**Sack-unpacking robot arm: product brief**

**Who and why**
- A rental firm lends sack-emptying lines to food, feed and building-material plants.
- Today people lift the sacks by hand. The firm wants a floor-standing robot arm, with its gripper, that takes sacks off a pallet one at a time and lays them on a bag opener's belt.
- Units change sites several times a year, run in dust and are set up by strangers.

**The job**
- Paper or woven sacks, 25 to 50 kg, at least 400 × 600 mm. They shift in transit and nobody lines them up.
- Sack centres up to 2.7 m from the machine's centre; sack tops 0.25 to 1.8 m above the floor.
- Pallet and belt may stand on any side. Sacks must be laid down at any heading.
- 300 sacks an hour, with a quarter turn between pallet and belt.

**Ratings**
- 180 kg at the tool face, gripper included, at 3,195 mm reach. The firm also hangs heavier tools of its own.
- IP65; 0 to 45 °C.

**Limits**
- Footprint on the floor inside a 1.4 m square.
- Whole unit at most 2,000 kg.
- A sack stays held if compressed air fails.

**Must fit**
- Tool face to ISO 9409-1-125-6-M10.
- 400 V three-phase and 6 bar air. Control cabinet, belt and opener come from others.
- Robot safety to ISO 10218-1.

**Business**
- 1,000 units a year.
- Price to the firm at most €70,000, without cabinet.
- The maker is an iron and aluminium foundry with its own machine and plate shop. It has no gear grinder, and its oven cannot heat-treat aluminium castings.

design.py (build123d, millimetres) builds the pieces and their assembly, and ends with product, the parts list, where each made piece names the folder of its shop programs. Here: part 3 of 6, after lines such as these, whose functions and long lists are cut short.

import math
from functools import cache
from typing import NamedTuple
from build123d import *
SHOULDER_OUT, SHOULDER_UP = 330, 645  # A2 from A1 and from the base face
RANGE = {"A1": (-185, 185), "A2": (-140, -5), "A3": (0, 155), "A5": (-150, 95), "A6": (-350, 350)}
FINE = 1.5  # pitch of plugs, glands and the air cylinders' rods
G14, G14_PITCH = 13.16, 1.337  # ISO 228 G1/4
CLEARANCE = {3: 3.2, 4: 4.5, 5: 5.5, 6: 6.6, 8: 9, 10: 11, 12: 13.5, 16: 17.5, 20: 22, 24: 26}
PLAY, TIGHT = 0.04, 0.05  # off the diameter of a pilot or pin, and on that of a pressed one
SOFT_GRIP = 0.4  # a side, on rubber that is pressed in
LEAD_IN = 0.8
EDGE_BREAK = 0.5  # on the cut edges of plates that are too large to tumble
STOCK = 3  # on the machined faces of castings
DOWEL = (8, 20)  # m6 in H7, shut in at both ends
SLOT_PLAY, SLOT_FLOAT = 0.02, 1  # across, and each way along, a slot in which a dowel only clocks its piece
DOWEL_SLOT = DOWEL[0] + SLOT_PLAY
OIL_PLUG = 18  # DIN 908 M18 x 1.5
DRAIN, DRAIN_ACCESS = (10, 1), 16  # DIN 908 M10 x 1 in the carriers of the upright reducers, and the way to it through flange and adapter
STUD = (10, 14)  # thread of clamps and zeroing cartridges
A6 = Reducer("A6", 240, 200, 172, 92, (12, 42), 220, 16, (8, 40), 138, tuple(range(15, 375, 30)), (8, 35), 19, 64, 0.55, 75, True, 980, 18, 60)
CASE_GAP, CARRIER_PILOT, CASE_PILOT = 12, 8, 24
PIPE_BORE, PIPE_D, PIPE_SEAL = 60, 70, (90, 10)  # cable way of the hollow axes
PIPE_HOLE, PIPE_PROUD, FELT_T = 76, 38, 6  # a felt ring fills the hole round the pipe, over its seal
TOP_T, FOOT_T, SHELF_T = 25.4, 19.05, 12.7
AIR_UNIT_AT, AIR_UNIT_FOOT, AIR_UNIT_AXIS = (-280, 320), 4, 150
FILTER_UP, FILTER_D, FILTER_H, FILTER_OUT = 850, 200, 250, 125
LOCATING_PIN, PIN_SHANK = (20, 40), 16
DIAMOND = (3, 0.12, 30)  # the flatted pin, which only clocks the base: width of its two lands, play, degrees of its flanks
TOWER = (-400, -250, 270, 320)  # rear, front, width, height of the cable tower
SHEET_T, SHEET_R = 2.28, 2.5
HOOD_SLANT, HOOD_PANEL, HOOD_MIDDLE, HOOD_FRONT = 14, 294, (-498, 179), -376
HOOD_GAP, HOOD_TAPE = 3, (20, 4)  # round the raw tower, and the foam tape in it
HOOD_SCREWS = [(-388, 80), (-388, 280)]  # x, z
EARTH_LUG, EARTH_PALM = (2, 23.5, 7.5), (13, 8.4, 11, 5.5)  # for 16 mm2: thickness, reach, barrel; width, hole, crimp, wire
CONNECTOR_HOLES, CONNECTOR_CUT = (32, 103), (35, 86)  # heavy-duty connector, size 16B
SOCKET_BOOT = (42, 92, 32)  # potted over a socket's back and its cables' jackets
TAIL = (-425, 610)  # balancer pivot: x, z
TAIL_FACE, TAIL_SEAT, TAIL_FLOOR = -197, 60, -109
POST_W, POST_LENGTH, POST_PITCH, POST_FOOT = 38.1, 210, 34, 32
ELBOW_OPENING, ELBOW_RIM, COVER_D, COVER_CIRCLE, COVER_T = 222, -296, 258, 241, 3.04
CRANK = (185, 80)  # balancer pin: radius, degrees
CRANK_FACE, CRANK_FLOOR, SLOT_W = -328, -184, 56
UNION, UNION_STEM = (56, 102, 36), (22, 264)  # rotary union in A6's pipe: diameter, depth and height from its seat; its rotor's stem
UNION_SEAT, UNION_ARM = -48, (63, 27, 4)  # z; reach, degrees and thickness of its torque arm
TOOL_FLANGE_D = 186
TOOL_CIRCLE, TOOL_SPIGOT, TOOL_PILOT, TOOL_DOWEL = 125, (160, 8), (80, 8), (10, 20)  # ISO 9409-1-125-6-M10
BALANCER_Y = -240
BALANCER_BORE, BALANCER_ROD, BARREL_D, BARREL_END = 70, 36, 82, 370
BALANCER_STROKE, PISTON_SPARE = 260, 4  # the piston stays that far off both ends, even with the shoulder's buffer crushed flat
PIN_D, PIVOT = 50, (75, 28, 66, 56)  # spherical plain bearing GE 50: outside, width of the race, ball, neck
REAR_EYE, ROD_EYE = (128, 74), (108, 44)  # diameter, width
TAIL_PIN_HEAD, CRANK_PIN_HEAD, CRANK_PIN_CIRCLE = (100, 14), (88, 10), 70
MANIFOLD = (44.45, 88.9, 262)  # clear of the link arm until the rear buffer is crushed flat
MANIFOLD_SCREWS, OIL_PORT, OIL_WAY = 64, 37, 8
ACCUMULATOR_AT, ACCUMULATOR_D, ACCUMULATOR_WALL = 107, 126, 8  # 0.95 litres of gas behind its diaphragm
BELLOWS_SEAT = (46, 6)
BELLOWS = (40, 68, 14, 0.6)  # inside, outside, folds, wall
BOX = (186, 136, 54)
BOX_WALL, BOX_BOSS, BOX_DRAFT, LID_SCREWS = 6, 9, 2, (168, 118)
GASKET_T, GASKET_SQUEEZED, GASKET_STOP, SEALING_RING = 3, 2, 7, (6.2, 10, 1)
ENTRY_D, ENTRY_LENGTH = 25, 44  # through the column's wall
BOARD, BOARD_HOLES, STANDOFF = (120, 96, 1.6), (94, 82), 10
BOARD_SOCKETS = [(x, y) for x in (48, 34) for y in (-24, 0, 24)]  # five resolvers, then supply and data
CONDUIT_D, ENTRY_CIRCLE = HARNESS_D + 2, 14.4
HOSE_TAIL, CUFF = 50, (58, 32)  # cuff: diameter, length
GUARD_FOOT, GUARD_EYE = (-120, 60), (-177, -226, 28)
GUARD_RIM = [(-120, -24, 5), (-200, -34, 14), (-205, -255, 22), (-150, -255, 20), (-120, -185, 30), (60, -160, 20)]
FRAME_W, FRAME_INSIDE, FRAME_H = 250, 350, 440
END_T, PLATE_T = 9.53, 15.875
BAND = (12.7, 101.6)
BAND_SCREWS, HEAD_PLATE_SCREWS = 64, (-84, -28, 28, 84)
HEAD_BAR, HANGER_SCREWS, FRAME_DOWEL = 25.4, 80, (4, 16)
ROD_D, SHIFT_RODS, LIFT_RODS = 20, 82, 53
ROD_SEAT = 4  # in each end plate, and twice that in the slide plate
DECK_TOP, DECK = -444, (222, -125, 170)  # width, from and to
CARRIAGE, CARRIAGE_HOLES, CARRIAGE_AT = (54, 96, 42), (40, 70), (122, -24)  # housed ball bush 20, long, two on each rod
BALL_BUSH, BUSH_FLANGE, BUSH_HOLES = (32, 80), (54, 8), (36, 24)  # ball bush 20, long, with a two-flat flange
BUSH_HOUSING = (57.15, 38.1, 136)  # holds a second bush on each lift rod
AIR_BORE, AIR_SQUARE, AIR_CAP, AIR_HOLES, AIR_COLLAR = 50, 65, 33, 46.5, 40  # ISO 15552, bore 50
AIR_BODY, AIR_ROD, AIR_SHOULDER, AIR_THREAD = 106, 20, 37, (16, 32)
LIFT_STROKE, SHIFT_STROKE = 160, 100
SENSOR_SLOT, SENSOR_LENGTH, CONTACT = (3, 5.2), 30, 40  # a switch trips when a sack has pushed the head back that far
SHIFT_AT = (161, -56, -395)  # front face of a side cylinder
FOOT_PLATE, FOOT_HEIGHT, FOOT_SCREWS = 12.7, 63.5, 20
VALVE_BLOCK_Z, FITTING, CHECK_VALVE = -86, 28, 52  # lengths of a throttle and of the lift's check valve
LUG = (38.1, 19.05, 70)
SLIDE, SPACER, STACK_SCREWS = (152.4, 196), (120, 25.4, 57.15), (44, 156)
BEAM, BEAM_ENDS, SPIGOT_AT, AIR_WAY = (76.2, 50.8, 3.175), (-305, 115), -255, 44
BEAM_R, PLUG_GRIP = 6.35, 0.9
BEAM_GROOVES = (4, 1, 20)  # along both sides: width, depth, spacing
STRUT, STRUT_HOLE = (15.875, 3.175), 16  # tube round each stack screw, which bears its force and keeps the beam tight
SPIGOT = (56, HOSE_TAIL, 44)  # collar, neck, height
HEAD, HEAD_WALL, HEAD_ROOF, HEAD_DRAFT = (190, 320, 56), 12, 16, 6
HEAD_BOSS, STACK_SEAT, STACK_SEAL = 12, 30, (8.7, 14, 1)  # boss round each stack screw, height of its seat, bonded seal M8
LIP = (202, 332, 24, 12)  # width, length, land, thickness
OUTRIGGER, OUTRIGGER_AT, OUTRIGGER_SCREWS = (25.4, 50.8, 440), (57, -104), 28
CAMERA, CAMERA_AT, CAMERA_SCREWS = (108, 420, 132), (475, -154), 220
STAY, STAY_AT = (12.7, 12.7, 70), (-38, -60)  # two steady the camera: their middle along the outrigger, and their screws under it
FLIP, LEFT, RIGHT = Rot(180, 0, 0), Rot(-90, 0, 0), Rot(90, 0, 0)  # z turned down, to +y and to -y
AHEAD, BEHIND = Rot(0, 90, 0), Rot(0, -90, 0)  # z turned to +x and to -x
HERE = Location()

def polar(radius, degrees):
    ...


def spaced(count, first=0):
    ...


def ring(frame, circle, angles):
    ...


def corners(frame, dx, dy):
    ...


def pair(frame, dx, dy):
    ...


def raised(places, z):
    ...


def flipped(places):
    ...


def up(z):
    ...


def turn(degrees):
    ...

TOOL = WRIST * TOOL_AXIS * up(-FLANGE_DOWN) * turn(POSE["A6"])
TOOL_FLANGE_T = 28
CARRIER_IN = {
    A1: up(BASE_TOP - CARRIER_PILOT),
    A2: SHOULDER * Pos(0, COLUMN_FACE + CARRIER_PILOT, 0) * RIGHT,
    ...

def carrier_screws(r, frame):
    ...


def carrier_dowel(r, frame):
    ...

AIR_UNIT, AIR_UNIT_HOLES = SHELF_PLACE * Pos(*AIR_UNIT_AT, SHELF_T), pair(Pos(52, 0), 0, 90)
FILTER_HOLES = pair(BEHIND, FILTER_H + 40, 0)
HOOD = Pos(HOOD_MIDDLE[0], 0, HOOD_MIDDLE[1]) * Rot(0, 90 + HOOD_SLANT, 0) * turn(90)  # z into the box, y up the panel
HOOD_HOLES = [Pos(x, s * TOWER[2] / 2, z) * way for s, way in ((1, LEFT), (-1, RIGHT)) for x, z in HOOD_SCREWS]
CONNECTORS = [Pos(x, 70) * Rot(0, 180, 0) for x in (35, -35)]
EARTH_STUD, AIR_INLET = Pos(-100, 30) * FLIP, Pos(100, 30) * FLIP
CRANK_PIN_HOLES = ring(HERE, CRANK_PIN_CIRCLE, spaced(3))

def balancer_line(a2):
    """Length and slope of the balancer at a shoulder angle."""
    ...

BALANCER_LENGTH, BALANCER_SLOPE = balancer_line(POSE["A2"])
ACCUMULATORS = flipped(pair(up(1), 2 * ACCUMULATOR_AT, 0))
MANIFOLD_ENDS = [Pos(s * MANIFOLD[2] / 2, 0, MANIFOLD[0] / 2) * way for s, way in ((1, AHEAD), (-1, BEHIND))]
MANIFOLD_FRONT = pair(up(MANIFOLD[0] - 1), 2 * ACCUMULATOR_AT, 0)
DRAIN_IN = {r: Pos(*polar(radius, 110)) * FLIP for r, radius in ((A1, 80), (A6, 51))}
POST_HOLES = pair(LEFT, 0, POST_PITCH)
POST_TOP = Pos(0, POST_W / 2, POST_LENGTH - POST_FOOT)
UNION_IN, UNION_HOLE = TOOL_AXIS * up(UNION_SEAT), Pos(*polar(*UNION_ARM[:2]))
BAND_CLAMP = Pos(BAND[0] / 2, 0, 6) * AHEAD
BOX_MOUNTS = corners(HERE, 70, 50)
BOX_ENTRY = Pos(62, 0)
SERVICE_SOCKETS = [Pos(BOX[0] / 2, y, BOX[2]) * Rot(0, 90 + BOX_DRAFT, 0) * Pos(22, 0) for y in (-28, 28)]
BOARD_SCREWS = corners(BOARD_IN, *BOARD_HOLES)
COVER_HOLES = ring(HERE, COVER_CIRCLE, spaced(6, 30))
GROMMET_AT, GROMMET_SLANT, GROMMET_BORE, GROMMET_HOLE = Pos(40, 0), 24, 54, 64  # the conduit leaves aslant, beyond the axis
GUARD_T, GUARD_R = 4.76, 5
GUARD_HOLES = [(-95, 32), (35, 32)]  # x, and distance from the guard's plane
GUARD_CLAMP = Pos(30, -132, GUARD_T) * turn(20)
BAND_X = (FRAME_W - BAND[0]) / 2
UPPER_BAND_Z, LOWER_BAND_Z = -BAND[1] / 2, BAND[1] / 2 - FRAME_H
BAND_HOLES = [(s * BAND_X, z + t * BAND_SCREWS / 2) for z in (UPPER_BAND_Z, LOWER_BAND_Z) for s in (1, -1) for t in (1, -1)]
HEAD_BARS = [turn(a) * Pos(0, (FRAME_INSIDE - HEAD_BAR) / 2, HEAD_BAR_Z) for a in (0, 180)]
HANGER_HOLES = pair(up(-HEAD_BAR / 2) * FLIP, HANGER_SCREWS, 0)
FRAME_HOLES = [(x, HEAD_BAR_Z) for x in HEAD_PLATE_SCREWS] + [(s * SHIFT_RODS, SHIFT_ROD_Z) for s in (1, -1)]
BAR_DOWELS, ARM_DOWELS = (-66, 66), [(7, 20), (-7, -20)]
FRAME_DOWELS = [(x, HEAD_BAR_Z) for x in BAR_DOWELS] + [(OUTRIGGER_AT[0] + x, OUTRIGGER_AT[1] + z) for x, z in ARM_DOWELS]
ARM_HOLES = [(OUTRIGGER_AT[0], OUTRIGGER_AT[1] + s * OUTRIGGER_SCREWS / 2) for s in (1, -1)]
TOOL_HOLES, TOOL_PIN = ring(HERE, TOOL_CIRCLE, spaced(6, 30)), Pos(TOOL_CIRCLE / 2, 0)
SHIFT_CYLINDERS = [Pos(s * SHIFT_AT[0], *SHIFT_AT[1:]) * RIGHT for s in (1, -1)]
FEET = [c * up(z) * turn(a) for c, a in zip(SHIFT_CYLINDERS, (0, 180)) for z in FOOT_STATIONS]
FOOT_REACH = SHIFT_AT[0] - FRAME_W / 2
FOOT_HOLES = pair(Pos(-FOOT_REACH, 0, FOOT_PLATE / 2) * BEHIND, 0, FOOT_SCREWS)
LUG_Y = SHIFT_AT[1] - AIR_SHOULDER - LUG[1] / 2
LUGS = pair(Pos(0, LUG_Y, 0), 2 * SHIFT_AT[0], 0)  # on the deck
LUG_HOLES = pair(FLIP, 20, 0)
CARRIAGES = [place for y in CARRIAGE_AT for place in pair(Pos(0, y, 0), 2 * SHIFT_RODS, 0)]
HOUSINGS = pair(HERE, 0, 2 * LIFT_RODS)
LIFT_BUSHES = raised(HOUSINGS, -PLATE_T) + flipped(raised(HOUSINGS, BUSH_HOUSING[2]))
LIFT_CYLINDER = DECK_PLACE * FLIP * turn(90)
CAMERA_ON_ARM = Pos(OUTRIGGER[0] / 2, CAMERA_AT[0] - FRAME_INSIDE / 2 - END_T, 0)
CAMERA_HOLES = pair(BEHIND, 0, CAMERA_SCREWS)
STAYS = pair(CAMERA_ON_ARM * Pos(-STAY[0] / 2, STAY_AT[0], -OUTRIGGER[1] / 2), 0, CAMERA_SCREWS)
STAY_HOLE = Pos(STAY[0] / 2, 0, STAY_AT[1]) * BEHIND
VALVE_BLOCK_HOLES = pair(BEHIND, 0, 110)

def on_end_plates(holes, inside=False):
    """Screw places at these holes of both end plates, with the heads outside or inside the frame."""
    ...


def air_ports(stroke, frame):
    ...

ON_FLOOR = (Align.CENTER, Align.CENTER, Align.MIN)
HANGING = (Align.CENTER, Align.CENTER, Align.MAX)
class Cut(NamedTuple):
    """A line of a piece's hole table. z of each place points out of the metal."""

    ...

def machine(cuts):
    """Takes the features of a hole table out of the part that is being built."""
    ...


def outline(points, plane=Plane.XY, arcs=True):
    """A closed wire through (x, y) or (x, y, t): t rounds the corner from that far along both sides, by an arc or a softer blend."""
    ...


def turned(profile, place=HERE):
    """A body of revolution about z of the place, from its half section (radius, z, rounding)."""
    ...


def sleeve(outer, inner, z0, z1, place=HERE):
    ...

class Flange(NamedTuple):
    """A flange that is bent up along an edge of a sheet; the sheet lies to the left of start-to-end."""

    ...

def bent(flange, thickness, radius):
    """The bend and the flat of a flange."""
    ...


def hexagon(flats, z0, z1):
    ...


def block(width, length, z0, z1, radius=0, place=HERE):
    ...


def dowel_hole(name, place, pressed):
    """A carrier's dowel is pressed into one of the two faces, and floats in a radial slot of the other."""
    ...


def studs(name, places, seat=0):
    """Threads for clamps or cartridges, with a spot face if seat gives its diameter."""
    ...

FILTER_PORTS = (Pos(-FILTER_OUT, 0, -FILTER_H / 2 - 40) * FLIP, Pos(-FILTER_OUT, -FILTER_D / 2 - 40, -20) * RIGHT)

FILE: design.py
def make_filter():
    r, half = FILTER_D / 2, FILTER_H / 2
    with BuildPart() as can:
        add(turned([(0, -half), (r, -half, 20), (r, half - 50), (r + 5, half - 50), (r + 5, half, 12), (0, half)], Pos(-FILTER_OUT, 0)))
        add([block(FILTER_H + 70, 60, 0, 5, 8, BEHIND), block(140, 50, 0, FILTER_OUT - r + 8, 0, BEHIND)])
        add([block(16, 20, half - 85, half - 15, 3, Pos(-FILTER_OUT, 0) * turn(a) * Pos(r + 5, 0)) for a in spaced(4, 45)])  # lid catches
        add([sleeve(HOSE_TAIL, 42, -50, 0, port) for port in FILTER_PORTS])
        machine([Cut("drill", "screws", raised(FILTER_HOLES, 5), CLEARANCE[6], 5)])
    return can.part


AIR_UNIT_PORTS = pair(Pos(-38, 0, AIR_UNIT_AXIS) * BEHIND, 0, 100)  # in, out
AIR_UNIT_PLUG = Pos(-26, -50, AIR_UNIT_AXIS + 52) * BEHIND


def make_air_unit():
    """Shut-off valve, filter regulator and dump valve on one bracket"""
    axis = up(AIR_UNIT_AXIS)
    with BuildPart() as unit:
        add([block(44, 130, 0, AIR_UNIT_FOOT, 0, Pos(46, 0)), block(AIR_UNIT_FOOT, 130, 0, AIR_UNIT_AXIS + 20, 0, Pos(26, 0))])
        add([block(50, 48, -28, 28, 4, axis * Pos(0, y)) for y in (-50, 0, 50)] + [sleeve(30, 0, -50, 50, axis * LEFT)])
        add(turned([(0, -112), (19, -112, 12), (19, 0), (17, 0), (17, 76, 4), (0, 76)], axis))  # bowl and knob
        add([sleeve(36, 0, 0, 44, axis * BEHIND), sleeve(34, 0, 0, 48, axis * Pos(0, 50)), block(30, 44, 0, 70, 3, axis * Pos(0, -50))])  # gauge, lockable knob, coils
        add([sleeve(14, 0, -15, 0, port) for port in (*AIR_UNIT_PORTS, AIR_UNIT_PLUG)])
        machine([Cut("drill", "screws", raised(AIR_UNIT_HOLES, AIR_UNIT_FOOT), CLEARANCE[6], AIR_UNIT_FOOT)])
    return unit.part


@cache
def make_locating_pin(flatted=False):
    land, play, flank = DIAMOND
    shank, head, length = (PIN_SHANK + TIGHT) / 2, (LOCATING_PIN[0] - (play if flatted else PLAY)) / 2, LOCATING_PIN[1]
    with BuildPart() as pin:
        add(turned([(0, 0), (shank - 1, 0), (shank, 3), (shank, TOP_T), (head, TOP_T), (head, length - 4), (head - 2, length), (0, length)]))
        if flatted:
            flanks = [Pos(i * head, j * land / 2) * turn(-i * j * flank) * Pos(0, j * head / 2) for i in (1, -1) for j in (1, -1)]
            add([block(4 * head, head, TOP_T, length, 0, p) for p in flanks], mode=Mode.SUBTRACT)
    return pin.part


# ================================================================ connector box, converter box, covers
CONNECTOR_SCREWS = [p for place in CONNECTORS for p in corners(place, *CONNECTOR_HOLES)]

def hood_sheet():
    """The panel's outline, and its four flanges."""
    w, h, relief, lift = TOWER[2] / 2 + HOOD_GAP - SHEET_R, HOOD_PANEL / 2, 2, SHEET_T + SHEET_R

    def run(y, x):
        """From the panel at y, level, to x in the base."""
        return x - (HOOD * Pos(0, y, lift)).position.X

    side = h - relief
    front = [(y + polar(run(y, HOOD_FRONT), HOOD_SLANT)[1], polar(run(y, HOOD_FRONT), HOOD_SLANT)[0]) for y in (-side, side)]
    screws = [(HOOD.inverse() * Pos(x, 0, z)).position for x, z in HOOD_SCREWS]
    width = 2 * (w - relief)
    roof, floor = run(h, HOOD_FRONT), run(-h, TOWER[0] - 1)
    flanges = [
        Flange((w, -side), (w, side), 90, [(side - y, t, 4) for y, t in front], [(side - p.Y, p.Z - lift, 8) for p in screws]),
        Flange((w - relief, h), (relief - w, h), 90 - HOOD_SLANT, [(width, roof, 4), (0, roof, 4)]),
        Flange((-w, side), (-w, -side), 90, [(side + y, t, 4) for y, t in front[::-1]], [(side + p.Y, p.Z - lift, 8) for p in screws]),
        Flange((relief - w, -h), (w - relief, -h), 90 + HOOD_SLANT, [(width, floor, 4), (0, floor, 4)]),
    ]
    with BuildSketch() as panel:
        add(Face(outline([p for f in flanges for p in (f.start, f.end)])))
        with Locations(*[p.position for p in CONNECTORS]):
            RectangleRounded(*CONNECTOR_CUT, 3, mode=Mode.SUBTRACT)
        with Locations(*[p.position for p in CONNECTOR_SCREWS]):
            Circle(CLEARANCE[4] / 2, mode=Mode.SUBTRACT)
        with Locations(AIR_INLET.position):
            Circle(8.25, mode=Mode.SUBTRACT)
        with Locations(EARTH_STUD.position):
            Circle(CLEARANCE[8] / 2, mode=Mode.SUBTRACT)
    return panel.face(), flanges


def make_connector_box():
    panel, flanges = hood_sheet()
    with BuildPart() as hood:
        extrude(panel, SHEET_T, dir=(0, 0, 1))
        add([solid for flange in flanges for solid in bent(flange, SHEET_T, SHEET_R)])
    return hood.part


def make_hood_tape():
    (width, thickness), (rear, _, across, top) = HOOD_TAPE, TOWER
    middle = Pos(rear + 2 + width / 2, 0)
    with BuildPart() as tape:
        add(block(width, across + 2 * thickness, 40, top + thickness, 0, middle))
        fillet(tape.edges().filter_by(Axis.X).group_by(Axis.Z)[-1], thickness)
        add(block(width, across, 40, top, 0, middle), mode=Mode.SUBTRACT)
        machine([Cut("face", "screws", HOOD_HOLES, CLEARANCE[6], thickness)])
    return tape.part


@cache
def make_socket_boot():
    with BuildPart() as boot:
        add(block(*SOCKET_BOOT[:2], -SOCKET_BOOT[2], -SHEET_T, 6))
        fillet(boot.edges().group_by(Axis.Z)[0], 4)
        add(block(CONNECTOR_CUT[0] - 1, CONNECTOR_CUT[1] - 2, -14, 0, 4), mode=Mode.SUBTRACT)
    return boot.part


CONNECTOR_GLAND = Pos(0, -72, 72) * RIGHT


@cache
def make_panel_socket():
    with BuildPart() as socket:
        add([block(43, 114, 0, 4, 4), block(43, 93, 0, 29, 6), block(CONNECTOR_CUT[0] - 1, CONNECTOR_CUT[1] - 2, -14, 0, 4), block(34, 80, 29, 44, 3)])
        add([block(52, 12, 12, 28, 3, p) for p in pair(HERE, 0, 60)])  # locking levers
        machine([Cut("drill", "screws", corners(up(4), *CONNECTOR_HOLES), CLEARANCE[4], 4)])
    return socket.part


@cache
def make_cable_hood():
    with BuildPart() as hood:
        add(block(43, 93, 29, 102, 6))
        fillet(hood.edges().group_by(Axis.Z)[-1], 5)
        add([hexagon(32, -26, -10).moved(CONNECTOR_GLAND), sleeve(28, 0, -12, 0, CONNECTOR_GLAND)])
        add(block(34, 80, 29, 44, 3), mode=Mode.SUBTRACT)
    return hood.part


def make_air_inlet():
    with BuildPart() as union:
        add([hexagon(22, 0, 7), sleeve(16, 0, -16, 22)])
        add(sleeve(6, 0, -16, 22), mode=Mode.SUBTRACT)
    return union.part


@cache
def make_earth_lug():
    (thickness, reach, barrel), (palm, hole, crimp, wire) = EARTH_LUG, EARTH_PALM
    with BuildPart() as lug:
        with BuildSketch():
            Circle(palm / 2)
            with Locations((palm / 4, 0)):
                Rectangle(palm / 2 + 0.2, palm)
            Circle(hole / 2, mode=Mode.SUBTRACT)
        extrude(amount=thickness)
        with BuildSketch(Plane.YZ.offset(palm / 2)), Locations((0, thickness / 2)):
            RectangleRounded(palm, thickness, 0.2 * thickness)
        with BuildSketch(Plane.YZ.offset(reach - crimp)), Locations((0, barrel / 2)):
            RectangleRounded(barrel, barrel, barrel / 2 - 0.02)
        loft()
        with BuildSketch(Plane.YZ.offset(reach - crimp)), Locations((0, barrel / 2)):
            Circle(barrel / 2)
            Circle(wire / 2, mode=Mode.SUBTRACT)
        extrude(amount=crimp)
        with Locations((reach - crimp + 1.3, 0, barrel)):
            Cylinder(0.8, barrel, mode=Mode.SUBTRACT)  # sight hole
    return lug.part


def box_corners(z, inset, corner):
    """A level section of the converter box, which widens toward its lid."""
    x, y = (size / 2 - inset - (BOX[2] - z) * math.tan(math.radians(BOX_DRAFT)) for size in BOX[:2])
    quarter = [(x, y - corner, 4), (x - corner, y, 4)] if corner else [(x, y, BOX_BOSS)]
    half = quarter + [(-a, b, t) for a, b, t in quarter[::-1]]
    return half + [(-a, -b, t) for a, b, t in half]


def box_rim(z, inset, corner):
    return outline(box_corners(z, inset, corner), Plane.XY.offset(z))


GASKET_WINDOW = [(x, y) for x, y, _ in box_corners(BOX[2], BOX_WALL, 2 * BOX_BOSS)]


@cache
def box_casting():
    with BuildPart() as box:
        add(Solid.make_loft([box_rim(z, 0, 0) for z in (0, BOX[2] + 2)]))
        add(Solid.make_loft([box_rim(z, BOX_WALL, 2 * BOX_BOSS) for z in (BOX_WALL, BOX[2] + 2)]), mode=Mode.SUBTRACT)
        add([turned([(0, 2), (3.5, 2), (5, -STANDOFF), (0, -STANDOFF)], p) for p in BOARD_SCREWS])
    return box.part


BOX_CUTS = [
    Cut("pad", "rim", [up(BOX[2])], BOX[0] + 12, STOCK, 90),
    Cut("face", "board bosses", BOARD_SCREWS, 13, STOCK),
    Cut("tap", "board screws", BOARD_SCREWS, 3, 8),
    Cut("tap", "lid screws", corners(up(BOX[2]), *LID_SCREWS), 4, 10),
    Cut("drill", "mounting screws", raised(BOX_MOUNTS, BOX_WALL), CLEARANCE[6], BOX_WALL),
    Cut("drill", "cable entry", [BOX_ENTRY * up(BOX_WALL)], ENTRY_D, BOX_WALL),
    Cut("tap", "service sockets", SERVICE_SOCKETS, 16, BOX_WALL + 4, pitch=FINE),
]


def make_converter_box():
    with BuildPart() as box:
        add(box_casting())
        machine(BOX_CUTS)
    return box.part


def make_box_lid():
    with BuildPart() as lid:
        with BuildSketch():
            RectangleRounded(*BOX[:2], BOX_BOSS)
            with GridLocations(*LID_SCREWS, 2, 2):
                Circle(CLEARANCE[4] / 2, mode=Mode.SUBTRACT)
        extrude(amount=SHEET_T)
    return lid.part


def make_box_gasket():
    with BuildPart() as gasket:
        with BuildSketch():
            RectangleRounded(*BOX[:2], BOX_BOSS)
            Polygon(*GASKET_WINDOW, align=None, mode=Mode.SUBTRACT)
            with GridLocations(*LID_SCREWS, 2, 2):
                Circle(GASKET_STOP / 2, mode=Mode.SUBTRACT)
        extrude(amount=GASKET_T)
    return gasket.part


def make_converter_board():
    with BuildPart() as board:
        with BuildSketch():
            Rectangle(*BOARD[:2])
            with GridLocations(*BOARD_HOLES, 2, 2):
                Circle(CLEARANCE[3] / 2, mode=Mode.SUBTRACT)
        extrude(amount=BOARD[2])
    return board.part


@cache
def make_service_socket():
    with BuildPart() as socket:
        add([sleeve(16, 0, -9, 0), hexagon(20, 0, 5), turned([(0, 5), (8.5, 5), (8.5, 20, 2), (0, 20)])])
    return socket.part


def make_entry_seal():
    seat = ENTRY_D / 2 + SOFT_GRIP
    with BuildPart() as seal:
        add(turned([(0, -ENTRY_LENGTH), (seat - 1, -ENTRY_LENGTH), (seat - 1, 0), (seat, 2), (seat, BOX_WALL), (15, BOX_WALL), (15, BOX_WALL + 2), (0, BOX_WALL + 2)]))
        with PolarLocations(ENTRY_CIRCLE / 2, len(BOARD_SOCKETS)):
            Hole(3)
    return seal.part


def make_elbow_cover():
    with BuildPart() as cover:
        with BuildSketch():
            Circle(COVER_D / 2)
            with Locations(GROMMET_AT):
                Circle(GROMMET_HOLE / 2, mode=Mode.SUBTRACT)
            with Locations(*COVER_HOLES):
                Circle(CLEARANCE[6] / 2, mode=Mode.SUBTRACT)
        extrude(amount=COVER_T)
    return cover.part


def make_grommet():
    bore, seat, rim = GROMMET_BORE / 2, GROMMET_HOLE / 2, GROMMET_HOLE / 2 + 4
    with BuildPart() as grommet:
        add(turned([(bore, -4, 2), (rim, -4, 2), (rim, 0), (seat, 0), (seat, COVER_T), (rim, COVER_T), (rim, COVER_T + 4, 2), (bore, COVER_T + 4, 2)]))
    return grommet.part


def guard_sheet():
    lift, (near, far) = GUARD_T + GUARD_R, GUARD_FOOT
    foot = Flange((far, -lift), (near, -lift), 90, [(far - near, 36, 6), (0, 36, 6)], [(x - near, z - lift, CLEARANCE[8]) for x, z in GUARD_HOLES])
    with BuildSketch() as plate:
        add(Face(outline([foot.start, foot.end, *GUARD_RIM])))
        with Locations(GUARD_EYE[:2]):
            Circle(GUARD_EYE[2] / 2, mode=Mode.SUBTRACT)
        with Locations(GUARD_CLAMP * up(-GUARD_T)):
            Circle(CLEARANCE[STUD[0]] / 2, mode=Mode.SUBTRACT)
    return plate.face(), [foot]


def make_cable_guard():
    plate, (foot,) = guard_sheet()
    with BuildPart() as guard:
        extrude(plate, GUARD_T, dir=(0, 0, 1))
        add(bent(foot, GUARD_T, GUARD_R))
    return guard.part


POST_CUTS = [Cut("drill", "screws", raised(POST_HOLES, POST_W), CLEARANCE[10], POST_W), *studs("hose clamp", [POST_TOP])]


def make_hose_post():
    with BuildPart() as post:
        with Locations(POST_TOP):
            Box(POST_W, POST_W, POST_LENGTH, align=HANGING)
        machine(POST_CUTS)
    return post.part


# ================================================================ balancer
HEAD_CUTS = [
    Cut("tap", "manifold screws", corners(Pos(BARREL_END, 0, 0) * AHEAD, MANIFOLD_SCREWS, MANIFOLD_SCREWS), 10, 19),
    Cut("drill", "oil ports", pair(Pos(BARREL_END, 0, 0) * AHEAD, 2 * OIL_PORT, 0), OIL_WAY, 32),
    Cut("bore", "O-ring recesses", pair(Pos(BARREL_END, 0, 0) * AHEAD, 2 * OIL_PORT, 0), 16, 1.6),
]
SHORTEST = math.dist(TAIL, (SHOULDER_OUT, SHOULDER_UP)) - CRANK[0]
LONGEST = balancer_line(RANGE["A2"][1])[0]
PISTON, BORE_START, ROD_THREAD = 24, 56, (30, 2, -46, -76)  # thread: diameter, pitch, from and to, from the eye
EYE_NECK, BELLOWS_CUFF = 42, 12


def pivot_seat():
    """The bore of an eye; its shoulder and its circlip are drawn as two lips"""
    return sleeve(PIVOT[0], 0, -PIVOT[1] / 2, PIVOT[1] / 2, LEFT) + sleeve(PIVOT[0] - 5, 0, -REAR_EYE[1], REAR_EYE[1], LEFT)


def make_balancer_barrel():
    with BuildPart() as barrel:
        with Locations(LEFT):
            Cylinder(REAR_EYE[0] / 2, REAR_EYE[1])
        fillet(barrel.edges().filter_by(GeomType.CIRCLE), 8)
        add([sleeve(BARREL_D, 0, BORE_START - 12, BARREL_END, AHEAD), block(106, 88, BARREL_END - 44, BARREL_END, 10, AHEAD)])
        bore_end = BORE_START + BALANCER_STROKE + PISTON
        add([sleeve(BALANCER_BORE, 0, BORE_START, bore_end, AHEAD), sleeve(BALANCER_ROD + PLAY, 0, BORE_START, BARREL_END, AHEAD)], mode=Mode.SUBTRACT)
        add(sleeve(2 * OIL_PORT, 0, BARREL_END - 32, BARREL_END - 26, AHEAD), mode=Mode.SUBTRACT)  # oil gallery
        add(pivot_seat(), mode=Mode.SUBTRACT)
        machine(HEAD_CUTS)
    return barrel.part


def make_balancer_rod():
    back, (d, _, tip, shoulder) = BORE_START + PISTON_SPARE - SHORTEST, ROD_THREAD
    with BuildPart() as rod:
        add([sleeve(BALANCER_BORE - 0.1, 0, back, back + PISTON, AHEAD), sleeve(BALANCER_ROD, 0, back, shoulder, AHEAD), sleeve(d, 0, shoulder, tip, AHEAD)])
    return rod.part


def make_rod_eye():
    d, _, tip, shoulder = ROD_THREAD
    with BuildPart() as eye:
        with Locations(LEFT):
            Cylinder(ROD_EYE[0] / 2, ROD_EYE[1])
        chamfer(eye.edges().filter_by(GeomType.CIRCLE), 2)
        add(sleeve(EYE_NECK, 0, shoulder, 0, AHEAD))
        add([pivot_seat(), sleeve(d, 0, shoulder, tip + 4, AHEAD)], mode=Mode.SUBTRACT)
    return eye.part


@cache
def make_pivot_race():
    outside, width, ball, _ = PIVOT
    with BuildPart() as race:
        Cylinder(outside / 2, width)
        Sphere((ball + PLAY) / 2, mode=Mode.SUBTRACT)
    return race.part


def make_pivot_ball(width):
    """The inner ring, whose necks fill the pin's free length."""
    with BuildPart() as ball:
        Sphere(PIVOT[2] / 2)
        Cylinder(PIVOT[3] / 2, width)
        Hole(PIN_D / 2)
    return ball.part


BELLOWS_END = BALANCER_LENGTH + ROD_THREAD[3] - BARREL_END - MANIFOLD[0]  # from the manifold to the rod eye's neck


def make_bellows():
    """Its folds are 390 long when flat, and span 310 at full reach."""
    inside, outside, count, wall = BELLOWS
    seat, first, last = BELLOWS_SEAT[0] / 2 + SOFT_GRIP, 3, BELLOWS_END - 2
    stations = [first + (last - first) * k / (2 * count) for k in range(2 * count + 1)]
    lap = wall * (outside - inside) / 2 / (stations[1] - first)
    folds = [((outside if k % 2 else inside) / 2, z) for k, z in enumerate(stations)]
    skin = [(r + lap - 1, z) for r, z in folds]
    with BuildPart() as bellows:
        ends = [(skin[-1][0], BELLOWS_END), (inside / 2 - 1, BELLOWS_END)]
        add(turned([(seat, -BELLOWS_SEAT[1]), (seat, 1), *skin, *ends, *[(r - 1, z) for r, z in folds[::-1]], (inside / 2 - 1, -BELLOWS_SEAT[1])]))
    return bellows.part


def make_bellows_cuff():
    with BuildPart() as cuff:
        add(sleeve(EYE_NECK + 4, EYE_NECK - 2 * SOFT_GRIP, 0, BELLOWS_CUFF))
    return cuff.part


def make_bellows_band():
    with BuildPart() as band:
        add([sleeve(EYE_NECK + 5.4, EYE_NECK + 4, 2, BELLOWS_CUFF - 3), block(4, 8, 2, BELLOWS_CUFF - 3, 1, Pos(EYE_NECK / 2 + 4.2, 0))])
    return band.part


MANIFOLD_CUTS = [
    Cut("seat", "bellows", [up(MANIFOLD[0])], *BELLOWS_SEAT),
    Cut("drill", "rod", [up(MANIFOLD[0] - BELLOWS_SEAT[1])], BALANCER_ROD + 2, MANIFOLD[0] - BELLOWS_SEAT[1]),
    Cut("drill", "screws", corners(up(MANIFOLD[0]), MANIFOLD_SCREWS, MANIFOLD_SCREWS), CLEARANCE[10], MANIFOLD[0]),
    Cut("drill", "cylinder ports", pair(FLIP, 2 * OIL_PORT, 0), OIL_WAY, MANIFOLD[0] / 2),
    Cut("face", "accumulator seats", ACCUMULATORS, 38, 1),
    Cut("tap", "accumulator ports", ACCUMULATORS, OIL_PLUG, 17, pitch=FINE),
    Cut("face", "filling and burst plug seats", MANIFOLD_FRONT, 30, 1),
    Cut("tap", "filling and burst plug ports", MANIFOLD_FRONT, OIL_PLUG, 17, pitch=FINE),
    Cut("blind", "galleries", MANIFOLD_ENDS, OIL_PLUG - FINE, MANIFOLD[2] / 2 - OIL_PORT + 6),
    Cut("tap", "gauge and bleed ports", MANIFOLD_ENDS, OIL_PLUG, 13, pitch=FINE),
]


def make_manifold():
    with BuildPart() as manifold:
        Box(*MANIFOLD[::-1], align=ON_FLOOR)
        machine(MANIFOLD_CUTS)
    return manifold.part


@cache
def make_accumulator():
    r, wall = ACCUMULATOR_D / 2, ACCUMULATOR_WALL
    with BuildPart() as accumulator:
        add([turned([(0, 34), (r, 34, 56), (r, 186, 56), (0, 186)]), hexagon(32, 0, 18), sleeve(28, 0, 0, 44), sleeve(OIL_PLUG, 0, -12, 0), sleeve(30, 0, 178, 202)])
        add([turned([(0, 34 + wall), (r - wall, 34 + wall, 56 - wall), (r - wall, 186 - wall, 56 - wall), (0, 186 - wall)]), sleeve(OIL_WAY, 0, -12, 44)], mode=Mode.SUBTRACT)
    return accumulator.part


def make_gauge():
    with BuildPart() as gauge:
        add([sleeve(OIL_PLUG, 0, -12, 0), hexagon(22, 0, 9), turned([(0, 9), (21, 9, 3), (21, 30), (19, 30), (19, 28), (0, 28)])])
    return gauge.part


def make_oil_coupling():
    """Its check valve opens only when a hose is screwed on in place of the cap."""
    with BuildPart() as coupling:
        add([sleeve(OIL_PLUG, 4, -12, 0), hexagon(24, 0, 8), turned([(0, 8), (8, 8), (8, 16), (10, 16), (10, 32, 2), (0, 32)])])
    return coupling.part


def make_bleed_valve():
    """At the circuit's highest point. Half a turn of its nipple vents the air, or lets the pressure down into a hose."""
    with BuildPart() as valve:
        add([sleeve(OIL_PLUG, 4, -12, 0), hexagon(24, 0, 5), hexagon(10, 5, 8), turned([(1.5, 8), (3, 8), (3.5, 12, 1), (1.5, 12)])])
    return valve.part


def make_burst_plug():
    """Its closed head breaks the jet, and lets the oil out sideways."""
    with BuildPart() as plug:
        add([sleeve(OIL_PLUG, 6, -12, 0), hexagon(24, 0, 10)])
        add([sleeve(6, 0, 0.5, 7), sleeve(3, 0, -12, 12, up(4.5) * LEFT)], mode=Mode.SUBTRACT)
    return plug.part


TAIL_PIN_GRIP = 2 * (TAIL_FACE - BALANCER_Y)
TAIL_PIN_CUTS = [Cut("tap", "screw", [up(-TAIL_SEAT) * FLIP], 16, 32)]
CRANK_PIN_LENGTH = CRANK_FLOOR - CRANK_FACE - 2
CRANK_PIN_CUTS = [Cut("drill", "screws", raised(CRANK_PIN_HOLES, CRANK_PIN_HEAD[1]), CLEARANCE[8], CRANK_PIN_HEAD[1])]


def pin_profile(tip, shoulder, head):
    """Half section of a headed pin, from its tip."""
    r, big, top = (PIN_D - PLAY) / 2, head[0] / 2, shoulder + head[1]
    return [(r - 1, tip), (r, tip + 2), (r, shoulder), (big - 0.5, shoulder), (big, shoulder + 0.5), (big, top - 2), (big - 2, top)]


TAIL_PIN_PROFILE = pin_profile(-TAIL_SEAT, TAIL_PIN_GRIP, TAIL_PIN_HEAD)
CRANK_PIN_PROFILE = pin_profile(-CRANK_PIN_LENGTH, 0, CRANK_PIN_HEAD)


def make_tail_pin():
    with BuildPart() as pin:
        with BuildSketch(Plane.XZ):
            Polygon((0, TAIL_PIN_PROFILE[0][1]), *TAIL_PIN_PROFILE, (0, TAIL_PIN_PROFILE[-1][1]), align=None)
        revolve(axis=Axis.Z)
        machine(TAIL_PIN_CUTS)
    return pin.part


def make_crank_pin():
    with BuildPart() as pin:
        with BuildSketch(Plane.XZ):
            Polygon((0, CRANK_PIN_PROFILE[0][1]), *CRANK_PIN_PROFILE, (0, CRANK_PIN_PROFILE[-1][1]), align=None)
        revolve(axis=Axis.Z)
        machine(CRANK_PIN_CUTS)
    return pin.part


# ================================================================ tool flange and gripper
FLANGE_TOP = TOOL_FLANGE_T + CARRIER_PILOT
FLANGE_SPIGOT = [(TOOL_SPIGOT[0] / 2 - 1, 0), ((TOOL_SPIGOT[0] - PLAY) / 2, 1), ((TOOL_SPIGOT[0] - PLAY) / 2, TOOL_SPIGOT[1])]
FLANGE_RIM = [(TOOL_FLANGE_D / 2 - 1, TOOL_SPIGOT[1]), (TOOL_FLANGE_D / 2, TOOL_SPIGOT[1] + 1), (TOOL_FLANGE_D / 2, FLANGE_TOP - 1), (TOOL_FLANGE_D / 2 - 1, FLANGE_TOP)]
FLANGE_BACK = [(A6.carrier_d / 2 + LEAD_IN, FLANGE_TOP), (A6.carrier_d / 2, FLANGE_TOP - LEAD_IN), (A6.carrier_d / 2, TOOL_FLANGE_T), (PIPE_BORE / 2, TOOL_FLANGE_T)]
FLANGE_FRONT = [(PIPE_BORE / 2, TOOL_PILOT[1]), (TOOL_PILOT[0] / 2, TOOL_PILOT[1]), (TOOL_PILOT[0] / 2, LEAD_IN), (TOOL_PILOT[0] / 2 + LEAD_IN, 0)]
FLANGE_SCREWS = carrier_screws(A6, CARRIER_IN[A6])
FLANGE_CUTS = [
    Cut("bore", "carrier screw heads", raised(FLANGE_SCREWS, TOOL_FLANGE_T - A6.wall), 15, TOOL_FLANGE_T - A6.wall),
    Cut("drill", "carrier screws", FLANGE_SCREWS, CLEARANCE[8], A6.wall),
    Cut("tap", "tool screws", flipped(TOOL_HOLES), 10, 20),
    Cut("ream", "tool dowel", [TOOL_PIN * FLIP], TOOL_DOWEL[0], TOOL_DOWEL[1] / 2),
    Cut("drill", "way to the drain plug", [DRAIN_IN[A6]], DRAIN_ACCESS, TOOL_FLANGE_T),
    dowel_hole("carrier dowel", carrier_dowel(A6, CARRIER_IN[A6]), pressed=True),
]


UNION_INLETS = [turn(-107) * Pos(UNION[0] / 2 + 6, y, 22) * AHEAD for y in (-13, 0, 13)]  # bus, Ethernet, air
UNION_OUTLETS = ring(up(-UNION_STEM[1]) * FLIP, 9.4, spaced(3, -134))


def make_union_stator():
    """It hangs in A6's pipe by its torque arm; rings, brushes, seals and bearings are left undrawn"""
    (d, depth, height), (reach, angle, thickness) = UNION, UNION_ARM
    with BuildPart() as stator:
        add(turned([(0, -depth), (d / 2, -depth, 2), (d / 2, height, 4), (0, height)]))
        add([sleeve(PIPE_HOLE, 0, 0, thickness), block(reach + 11, 22, 0, thickness, 8, turn(angle) * Pos((reach + 11) / 2, 0))])
        add([sleeve(11, 0, -14, 0, port) for port in UNION_INLETS])
        add(sleeve(UNION_STEM[0] + PLAY, 0, -depth, 0), mode=Mode.SUBTRACT)
        machine([Cut("drill", "screw", [UNION_HOLE * up(thickness)], CLEARANCE[8], thickness)])
    return stator.part


def make_union_rotor():
    """The gripper's clamp drives it by its stem, through which the lines leave."""
    (d, length), depth = UNION_STEM, UNION[1]
    with BuildPart() as rotor:
        add(turned([(0, -0.2), (d / 2, -0.2), (d / 2, 3 - length), (d / 2 - 1, -length), (d / 2 - 2, -length), (d / 2 - 2, -depth), (0, -depth)]))
        add(sleeve(2 * d, d, -depth - 14, -depth - 0.2))
    return rotor.part


def make_tool_flange():
    with BuildPart() as flange:
        with BuildSketch(Plane.XZ):
            Polygon(*FLANGE_SPIGOT, *FLANGE_RIM, *FLANGE_BACK, *FLANGE_FRONT, align=None)
        revolve(axis=Axis.Z)
        machine(FLANGE_CUTS)
    return flange.part


ADAPTER, ADAPTER_BOSS = (FRAME_W - 2 * BAND[0] - 1, FRAME_INSIDE - 2), 5
HANGER_PLACES = [bar * hole for bar in HEAD_BARS for hole in HANGER_HOLES]
HANGER_DOWELS = flipped(raised(HEAD_BARS, HEAD_BAR / 2))
ADAPTER_CUTS = [
    Cut("bore", "cable way", [up(ADAPTER_BOSS)], PIPE_BORE, PLATE_T + ADAPTER_BOSS + 1),
    Cut("drill", "flange screws", TOOL_HOLES, CLEARANCE[10], PLATE_T),
    Cut("slot", "flange dowel", [TOOL_PIN], TOOL_DOWEL[0] + SLOT_PLAY, TOOL_DOWEL[1] / 2 + 1),  # radial: the pilot centres the plate
    Cut("tap", "hanger screws", flipped(raised(HANGER_PLACES, -HEAD_BAR - PLATE_T)), 10, PLATE_T + 3),
    Cut("ream", "hanger dowel", HANGER_DOWELS[:1], DOWEL[0], DOWEL[1] / 2 + 1),
    Cut("slot", "hanger dowel slot", [HANGER_DOWELS[1] * turn(90)], DOWEL_SLOT, DOWEL[1] / 2 + 1),  # takes up the frame's length, and only clocks it
    Cut("drill", "way to the drain plug", raised([DRAIN_IN[A6]], PLATE_T), DRAIN_ACCESS, PLATE_T),
]


def make_adapter_plate():
    with BuildPart() as plate:
        Box(*ADAPTER, PLATE_T, align=HANGING)
        chamfer(plate.edges().filter_by(Plane.XY), EDGE_BREAK)
        Cylinder((TOOL_PILOT[0] - PLAY) / 2, ADAPTER_BOSS, align=ON_FLOOR)
        chamfer(plate.edges().group_by(Axis.Z)[-1], LEAD_IN)
        machine(ADAPTER_CUTS)
    return plate.part


HEAD_BAR_CUTS = [
    Cut("drill", "hanger screws", flipped(raised(HANGER_HOLES, -HEAD_BAR)), CLEARANCE[10], HEAD_BAR),
    Cut("ream", "hanger dowel", [up(HEAD_BAR / 2)], DOWEL[0], DOWEL[1] / 2),
    Cut("tap", "end plate screws", [Pos(x, HEAD_BAR / 2) * LEFT for x in HEAD_PLATE_SCREWS], 8, 18),
    Cut("ream", "end plate dowels", [Pos(x, HEAD_BAR / 2) * LEFT for x in BAR_DOWELS], FRAME_DOWEL[0], FRAME_DOWEL[1] / 2),
]


@cache
def make_head_bar():
    with BuildPart() as bar:
        Box(ADAPTER[0], HEAD_BAR, HEAD_BAR)
        machine(HEAD_BAR_CUTS)
    return bar.part


FRAME_SLOTS = [Pos(x, y, END_T) * turn(math.degrees(math.atan2(y - v, x - u))) for (u, v), (x, y) in zip(FRAME_DOWELS[::2], FRAME_DOWELS[1::2])]  # each in line with its pair's reamed hole
END_PLATE_CUTS = [
    Cut("drill", "band screws", [Pos(*p, END_T) for p in BAND_HOLES], CLEARANCE[6], END_T),
    Cut("drill", "frame screws", [Pos(*p, END_T) for p in FRAME_HOLES + ARM_HOLES + [(-x, z) for x, z in ARM_HOLES]], CLEARANCE[8], END_T),
    Cut("seat", "guide rods", [Pos(*p, END_T) for p in FRAME_HOLES[-2:]], ROD_D, ROD_SEAT),
    Cut("ream", "dowels", [Pos(*p, END_T) for p in FRAME_DOWELS[::2]], FRAME_DOWEL[0], END_T + 0.5),
    Cut("slot", "dowel slots", FRAME_SLOTS, FRAME_DOWEL[0] + SLOT_PLAY, END_T + 0.5),
]


def end_plate_face():
    with BuildSketch(mode=Mode.PRIVATE) as sketch:
        RectangleRounded(FRAME_W, FRAME_H, 2, align=(Align.CENTER, Align.MAX))
    return sketch.face()


@cache
def make_end_plate():
    with BuildPart() as plate:
        extrude(end_plate_face(), END_T)
        chamfer(plate.edges().filter_by(Plane.XY), EDGE_BREAK)
        machine(END_PLATE_CUTS)
    return plate.part


BAND_ENDS = Cut("tap", "end plate screws", raised(on_end_plates([(0, s * BAND_SCREWS / 2) for s in (1, -1)]), -END_T), 6, 13)
FOOT_SCREW_PLACES = [foot * p * up(BAND[0]) for foot in FEET for p in FOOT_HOLES]
UPPER_BAND_CUTS = [
    BAND_ENDS,
    Cut("tap", "valve block", [Pos(-BAND[0] / 2, 0, VALVE_BLOCK_Z - UPPER_BAND_Z) * p for p in VALVE_BLOCK_HOLES], 6, BAND[0] + 2),
    *studs("cable clamp", [BAND_CLAMP * up(-BAND[0]) * FLIP]),
]
LOWER_BAND_CUTS = [BAND_ENDS, Cut("drill", "cylinder feet", [Pos(-BAND_X, 0, -LOWER_BAND_Z) * p for p in FOOT_SCREW_PLACES[:4]], CLEARANCE[6], BAND[0])]


@cache
def make_upper_band():
    with BuildPart() as band:
        Box(BAND[0], FRAME_INSIDE, BAND[1])
        machine(UPPER_BAND_CUTS)
    return band.part


@cache
def make_lower_band():
    with BuildPart() as band:
        Box(BAND[0], FRAME_INSIDE, BAND[1])
        machine(LOWER_BAND_CUTS)
    return band.part


ROD_LENGTH = FRAME_INSIDE + 2 * ROD_SEAT
ROD_CUTS = [Cut("tap", "end screws", [FLIP, up(ROD_LENGTH)], 8, 24)]


@cache
def make_guide_rod():
    with BuildPart() as rod:
        Cylinder(ROD_D / 2, ROD_LENGTH, align=ON_FLOOR)
        chamfer(rod.edges().filter_by(GeomType.CIRCLE), LEAD_IN)
        machine(ROD_CUTS)
    return rod.part


def cylinder_mount(face, thickness):
    """ISO 15552 collar and screw holes, from a face."""
    return [Cut("seat", "cylinder collar", [face], AIR_COLLAR, thickness + 0.5), Cut("drill", "cylinder screws", corners(face, AIR_HOLES, AIR_HOLES), CLEARANCE[8], thickness)]


FOOT_CUTS = [*cylinder_mount(up(FOOT_PLATE), FOOT_PLATE), Cut("tap", "band screws", FOOT_HOLES, 6, 10)]


@cache
def make_cylinder_foot():
    with BuildPart() as foot:
        Box(2 * FOOT_REACH, FOOT_HEIGHT, FOOT_PLATE, align=ON_FLOOR)
        machine(FOOT_CUTS)
    return foot.part


LUG_CUTS = [Cut("drill", "piston rod", [Pos(0, LUG[1] / 2, SHIFT_AT[2] - DECK_TOP) * LEFT], 17, LUG[1]), Cut("tap", "deck screws", LUG_HOLES, 8, 17)]


@cache
def make_drive_lug():
    with BuildPart() as lug:
        Box(*LUG, align=ON_FLOOR)
        machine(LUG_CUTS)
    return lug.part


CARRIAGE_SCREWS = [p for c in CARRIAGES for p in corners(c, *CARRIAGE_HOLES)]
BUSH_SCREWS = [p for b in LIFT_BUSHES for p in corners(b * FLIP, *BUSH_HOLES)]
LUG_SCREWS = [lug * p for lug in LUGS for p in LUG_HOLES]

DECK_CUTS = [
    *cylinder_mount(up(-PLATE_T) * FLIP, PLATE_T),
    Cut("seat", "ball bushes", flipped(LIFT_BUSHES[:2]), BALL_BUSH[0], PLATE_T + 0.5),
    Cut("drill", "ball bush screws", BUSH_SCREWS[:8], CLEARANCE[5], PLATE_T),
    Cut("drill", "carriage screws", flipped(raised(CARRIAGE_SCREWS, -PLATE_T)), CLEARANCE[6], PLATE_T),
    Cut("drill", "lug screws", raised(LUG_SCREWS, PLATE_T), CLEARANCE[8], PLATE_T),
]


def deck_rim():
    """The gap between the far carriages lets a driver up to the hanger screws."""
    x, (near, far), ear, gap = DECK[0] / 2, DECK[1:], SHIFT_AT[0] + LUG[0] / 2 + 3, SHIFT_RODS - CARRIAGE[0] / 2
    half = [(ear, near, 8), (ear, LUG_Y + 20, 8), (x, LUG_Y + 90, 12), (x, far, 8), (gap, far, 2), (gap, far - 30, 14)]
    return outline(half + [(-a, b, t) for a, b, t in half[::-1]])


def make_deck():
    with BuildPart() as deck:
        extrude(Face(deck_rim()), PLATE_T, dir=(0, 0, -1))
        chamfer(deck.edges().filter_by(Plane.XY), EDGE_BREAK)
        machine(DECK_CUTS)
    return deck.part


HOUSING_ENDS = [up(BUSH_HOUSING[2]), FLIP]
HOUSING_CUTS = [
    Cut("seat", "ball bushes", [FLIP], BALL_BUSH[0], BUSH_HOUSING[2] + 1.5),
    Cut("tap", "ball bush screws", [p for end in HOUSING_ENDS for p in corners(end, *BUSH_HOLES)], 5, 14),
]


@cache
def make_bush_housing():
    with BuildPart() as housing:
        Box(*BUSH_HOUSING, align=ON_FLOOR)
        machine(HOUSING_CUTS)
        chamfer(housing.edges().filter_by(GeomType.CIRCLE).group_by(Axis.Z)[-1].sort_by(SortBy.RADIUS)[-1], LEAD_IN)
    return housing.part


STACK_HOLES = corners(HERE, *STACK_SCREWS)
SLIDE_CUTS = [
    Cut("drill", "piston rod", [HERE], 17, PLATE_T),
    Cut("seat", "guide rods", HOUSINGS, ROD_D, 2 * ROD_SEAT),
    Cut("drill", "rod screws", HOUSINGS, CLEARANCE[8], PLATE_T),
    Cut("tap", "stack screws", STACK_HOLES, 8, PLATE_T + 3),
]


def make_slide_plate():
    with BuildPart() as plate:
        Box(*SLIDE, PLATE_T, align=HANGING)
        machine(SLIDE_CUTS)
    return plate.part


SPACER_CUTS = [Cut("drill", "stack screws", pair(HERE, STACK_SCREWS[0], 0), CLEARANCE[8], SPACER[2])]


@cache
def make_spacer():
    with BuildPart() as spacer:
        Box(*SPACER, align=HANGING)
        machine(SPACER_CUTS)
    return spacer.part


BEAM_CUTS = [
    Cut("drill", "struts", raised(STACK_HOLES, BEAM[1] / 2), STRUT_HOLE, BEAM[1]),
    Cut("bore", "spigot", [Pos(0, SPIGOT_AT, BEAM[1] / 2)], SPIGOT[1] + 0.2, BEAM[2] + 1),
    Cut("bore", "air way", [up(-BEAM[1] / 2) * FLIP], AIR_WAY, BEAM[2] + 1),
]


def beam_section():
    """Corners of the extruded profile's outside and inside: z, x, rounding."""
    (width, height, wall), (groove, depth, spacing) = BEAM, BEAM_GROOVES
    grooves = [(s * spacing / 2 + t * groove / 2, width / 2 - depth * (t == 0), 0) for s in (1, -1) for t in (1, 0, -1)]
    side = [(height / 2, width / 2, BEAM_R), *grooves, (-height / 2, width / 2, BEAM_R)]
    inside = [(s * (height / 2 - wall), width / 2 - wall, BEAM_R - wall) for s in (1, -1)]
    return [half + [(-z, -x, t) for z, x, t in half] for half in (side, inside)]


def make_vacuum_beam():
    outside, inside = (outline(rim, Plane.ZX.offset(BEAM_ENDS[0])) for rim in beam_section())
    with BuildPart() as beam:
        extrude(Face(outside, [inside]), BEAM_ENDS[1] - BEAM_ENDS[0], dir=(0, 1, 0))
        machine(BEAM_CUTS)
    return beam.part


@cache
def make_beam_strut():
    d, wall = STRUT
    with BuildPart() as strut:
        Cylinder(d / 2, BEAM[1])
        Hole(d / 2 - wall)
    return strut.part


@cache
def make_beam_plug():
    width, height, wall = *BEAM[:2], BEAM[2] - PLUG_GRIP
    with BuildPart() as plug:
        add([block(width, height, 0, 5, BEAM_R), block(width - 2 * wall, height - 2 * wall, -14, 0, BEAM_R - wall)])
        add(block(width - 2 * wall - 6, height - 2 * wall - 6, -14, 0), mode=Mode.SUBTRACT)
    return plug.part


SPIGOT_PROFILE = [(SPIGOT[1] / 2 - 1, SPIGOT[2]), (SPIGOT[1] / 2, SPIGOT[2] - 3), (SPIGOT[1] / 2, 5), (SPIGOT[0] / 2, 5), (SPIGOT[0] / 2, 0), (SPIGOT[1] / 2, 0), (SPIGOT[1] / 2, -3)]


def make_spigot():
    with BuildPart() as spigot:
        with BuildSketch(Plane.XZ):
            Polygon(*SPIGOT_PROFILE[::-1], (AIR_WAY / 2, SPIGOT[2]), (AIR_WAY / 2, SPIGOT_PROFILE[-1][1]), align=None)
        revolve(axis=Axis.Z)
    return spigot.part


@cache
def head_casting():
    width, length, height = HEAD
    with BuildPart() as head:
        with BuildSketch():
            SlotOverall(length, width, rotation=90)
        extrude(amount=height + 2, taper=HEAD_DRAFT)
        with BuildSketch():
            SlotOverall(length - 2 * HEAD_WALL, width - 2 * HEAD_WALL, rotation=90)
        extrude(amount=height - HEAD_ROOF, taper=HEAD_DRAFT, mode=Mode.SUBTRACT)
        fillet(head.edges().filter_by_position(Axis.Z, height - HEAD_ROOF - 0.1, height - HEAD_ROOF + 0.1), 6)
        add([turned([(0, 2), (19, 2), (19, 0), (14, 0, 3), (11, -HEAD_BOSS, 3), (0, -HEAD_BOSS)], p) for p in raised(STACK_HOLES, height - HEAD_ROOF)])
    return head.part


SUCTION_CUTS = [
    Cut("pad", "back", [up(HEAD[2])], HEAD[1], STOCK),
    Cut("bore", "O-ring recess", [up(HEAD[2])], AIR_WAY + 14, 2.4),
    Cut("bore", "air way", [up(HEAD[2] - 2.4)], AIR_WAY, HEAD_ROOF),
    Cut("drill", "stack screws", raised(STACK_HOLES, HEAD[2]), CLEARANCE[8], HEAD_ROOF + HEAD_BOSS),
    Cut("face", "stack screw seats", flipped(raised(STACK_HOLES, STACK_SEAT)), 26, STOCK),
]


def make_suction_head():
    with BuildPart() as head:
        add(head_casting())
        machine(SUCTION_CUTS)
    return head.part


def make_foam_lip():
    width, length, land, thickness = LIP
    with BuildPart() as lip:
        with BuildSketch():
            SlotOverall(length, width, rotation=90)
            SlotOverall(length - 2 * land, width - 2 * land, rotation=90, mode=Mode.SUBTRACT)
        extrude(amount=thickness)
    return lip.part


OUTRIGGER_CUTS = [
    Cut("tap", "end plate screws", pair(RIGHT, 0, OUTRIGGER_SCREWS), 8, 18),
    Cut("ream", "end plate dowels", [Pos(x, 0, z) * RIGHT for x, z in ARM_DOWELS], FRAME_DOWEL[0], FRAME_DOWEL[1] / 2),
    Cut("drill", "stay screws", raised(STAYS, OUTRIGGER[1]), CLEARANCE[6], OUTRIGGER[1]),
    Cut("drill", "camera screws", [CAMERA_ON_ARM * p * up(OUTRIGGER[0]) for p in CAMERA_HOLES], CLEARANCE[8], OUTRIGGER[0]),
]


def make_outrigger():
    with BuildPart() as arm:
        Box(OUTRIGGER[0], OUTRIGGER[2], OUTRIGGER[1], align=(Align.CENTER, Align.MIN, Align.CENTER))
        machine(OUTRIGGER_CUTS)
    return arm.part


STAY_CUTS = [Cut("drill", "camera screw", [STAY_HOLE * up(STAY[0])], CLEARANCE[6], STAY[0]), Cut("tap", "outrigger screw", [HERE], 6, 17)]


@cache
def make_camera_stay():
    with BuildPart() as stay:
        Box(*STAY, align=HANGING)
        machine(STAY_CUTS)
    return stay.part


CAMERA_CUTS = [Cut("tap", "screws", CAMERA_HOLES, 8, 13), Cut("tap", "stays", [CAMERA_ON_ARM.inverse() * stay * STAY_HOLE for stay in STAYS], 6, 14)]
CAMERA_MIDDLE = Pos(CAMERA[0] / 2, 0, CAMERA_AT[1] - OUTRIGGER_AT[1])
CAMERA_SOCKET = CAMERA_MIDDLE * Pos(24, -CAMERA[1] / 2 - 22, 0) * RIGHT


def make_camera():
    with BuildPart() as camera:
        with Locations(CAMERA_MIDDLE):
            Box(*CAMERA)
        chamfer(camera.edges().filter_by(Axis.Y), 8)
        add([block(64, length, -1, 3, 8, CAMERA_MIDDLE * Pos(0, y, -CAMERA[2] / 2)) for y, length in ((-160, 60), (0, 90), (160, 60))], mode=Mode.SUBTRACT)  # lenses and projector
        add(sleeve(16, 0, -22, 0, CAMERA_SOCKET))
        machine(CAMERA_CUTS)
    return camera.part


def air_cylinder_cuts(stroke):
    ends = corners(HERE, AIR_HOLES, AIR_HOLES) + corners(up(-AIR_BODY - stroke) * FLIP, AIR_HOLES, AIR_HOLES)
    return [Cut("tap", "screws", ends, 8, 16), Cut("tap", "ports", air_ports(stroke, HERE), G14, 10, pitch=G14_PITCH)]


@cache
def make_air_cylinder(stroke):
    length = AIR_BODY + stroke
    with BuildPart() as body:
        add([block(AIR_SQUARE, AIR_SQUARE, z, z + AIR_CAP, 6.5) for z in (-AIR_CAP, -length)])
        with BuildSketch(Plane.XY.offset(-AIR_CAP)):
            RectangleRounded(AIR_SQUARE - 3, AIR_SQUARE - 3, 8)
            with PolarLocations(AIR_SQUARE / 2 - 1.5, 4):
                Rectangle(2 * SENSOR_SLOT[0], SENSOR_SLOT[1], mode=Mode.SUBTRACT)
        extrude(amount=2 * AIR_CAP - length)
        add(sleeve(AIR_COLLAR - 0.1, 0, -length - 4, 26))
        add([sleeve(AIR_BORE, 0, AIR_CAP - length, -AIR_CAP), sleeve(AIR_ROD + 0.1, 0, -AIR_CAP, 26)], mode=Mode.SUBTRACT)
        machine(air_cylinder_cuts(stroke))
    return body.part


@cache
def make_air_piston(stroke):
    back, (d, length) = AIR_CAP - AIR_BODY - stroke + 0.1, AIR_THREAD
    with BuildPart() as rod:
        add([sleeve(AIR_BORE - 0.2, 0, back, back + AIR_BODY - 2 * AIR_CAP - 0.2), sleeve(AIR_ROD, 0, back, AIR_SHOULDER), sleeve(d, 0, 0, AIR_SHOULDER + length)])
        chamfer(rod.edges().group_by(Axis.Z)[-1], 1)
    return rod.part


def switch_place(cylinder, short):
    """In a cylinder's slot, over the piston when that is so far short of its whole stroke."""
    return cylinder * Pos(0, AIR_SQUARE / 2 - 1.5, -AIR_BODY / 2 - short)


# Head on a sack, head up, and both ends of the shift
SWITCHES = [switch_place(LIFT_CYLINDER, short) for short in (CONTACT, LIFT_STROKE)] + [switch_place(TOOL * SHIFT_CYLINDERS[1] * turn(90), short) for short in (0, SHIFT_STROKE)]


@cache
def make_stroke_switch():
    with BuildPart() as switch:
        add(block(SENSOR_SLOT[1], 2 * SENSOR_SLOT[0], -SENSOR_LENGTH / 2, SENSOR_LENGTH / 2, 0.5))
    return switch.part


@cache
def make_air_fitting():
    with BuildPart() as fitting:
        add([sleeve(G14, 0, -7, FITTING), hexagon(17, 0, 20)])
        add([sleeve(6, 0, 0, 16, up(13) * LEFT), up(13) * LEFT * hexagon(9, 9, 12), sleeve(10, 0, 15, 21, up(13) * LEFT)])  # needle, lock nut, knob
        add(sleeve(5, 0, -7, FITTING), mode=Mode.SUBTRACT)
    return fitting.part


ELBOW_MOUTHS = pair(up(13) * LEFT * up(CHECK_VALVE), 15, 0)  # air, pilot


def make_elbow_fitting():
    """It sits right on the port under the lift's piston, and holds head and sack if air or a tube fails."""
    with BuildPart() as fitting:
        add([sleeve(G14, 0, -7, 0), hexagon(17, 0, 5), block(30, CHECK_VALVE, 5, 20.5, 3, Pos(0, CHECK_VALVE / 2 - 10))])
        add([*[sleeve(12, 0, -12, 0, mouth) for mouth in ELBOW_MOUTHS], sleeve(10, 0, 0, 23, Pos(0, 32, 13) * AHEAD)])  # mouths, needle
        add([sleeve(6, 0, -7, 4), *[sleeve(5, 0, -12, 0, mouth) for mouth in ELBOW_MOUTHS]], mode=Mode.SUBTRACT)
    return fitting.part


CARRIAGE_CUTS = [Cut("tap", "screws", corners(FLIP, *CARRIAGE_HOLES), 6, 12)]


@cache
def make_carriage():
    with BuildPart() as carriage:
        Box(*CARRIAGE, align=ON_FLOOR)
        chamfer(carriage.edges().filter_by(Axis.Y).group_by(Axis.Z)[-1], 11)
        add(sleeve(ROD_D + PLAY, 0, -CARRIAGE[1], CARRIAGE[1], up(CARRIAGE[2] / 2) * LEFT), mode=Mode.SUBTRACT)
        machine(CARRIAGE_CUTS)
    return carriage.part


@cache
def make_ball_bush():
    (d, length), (flange, thick) = BALL_BUSH, BUSH_FLANGE
    with BuildPart() as bush:
        add([sleeve(flange, 0, -thick, 0) & block(2 * flange, d + 1, -thick, 0), sleeve(d - 0.02, 0, -thick, length - thick)])
        add(sleeve(ROD_D + PLAY, 0, -thick, length), mode=Mode.SUBTRACT)
        machine([Cut("drill", "screws", corners(HERE, *BUSH_HOLES), CLEARANCE[5], thick)])
    return bush.part


RELEASE_CUTS = [Cut("tap", "screws", pair(LEFT, 0, OUTRIGGER_SCREWS), 8, 18)]
RELEASE_BODY, RELEASE_SLANT = Pos(-30, -72, 0), 55  # the lower tail points into the bow of its hose
RELEASE_PORTS = (RELEASE_BODY * Pos(0, -84, -13) * RIGHT, RELEASE_BODY * Pos(0, -24, -68) * Rot(180 - RELEASE_SLANT, 0, 0) * up(58))
RELEASE_PILOT, RELEASE_SENSE = RELEASE_BODY * up(132), RELEASE_BODY * Pos(-55, 0, -62) * BEHIND
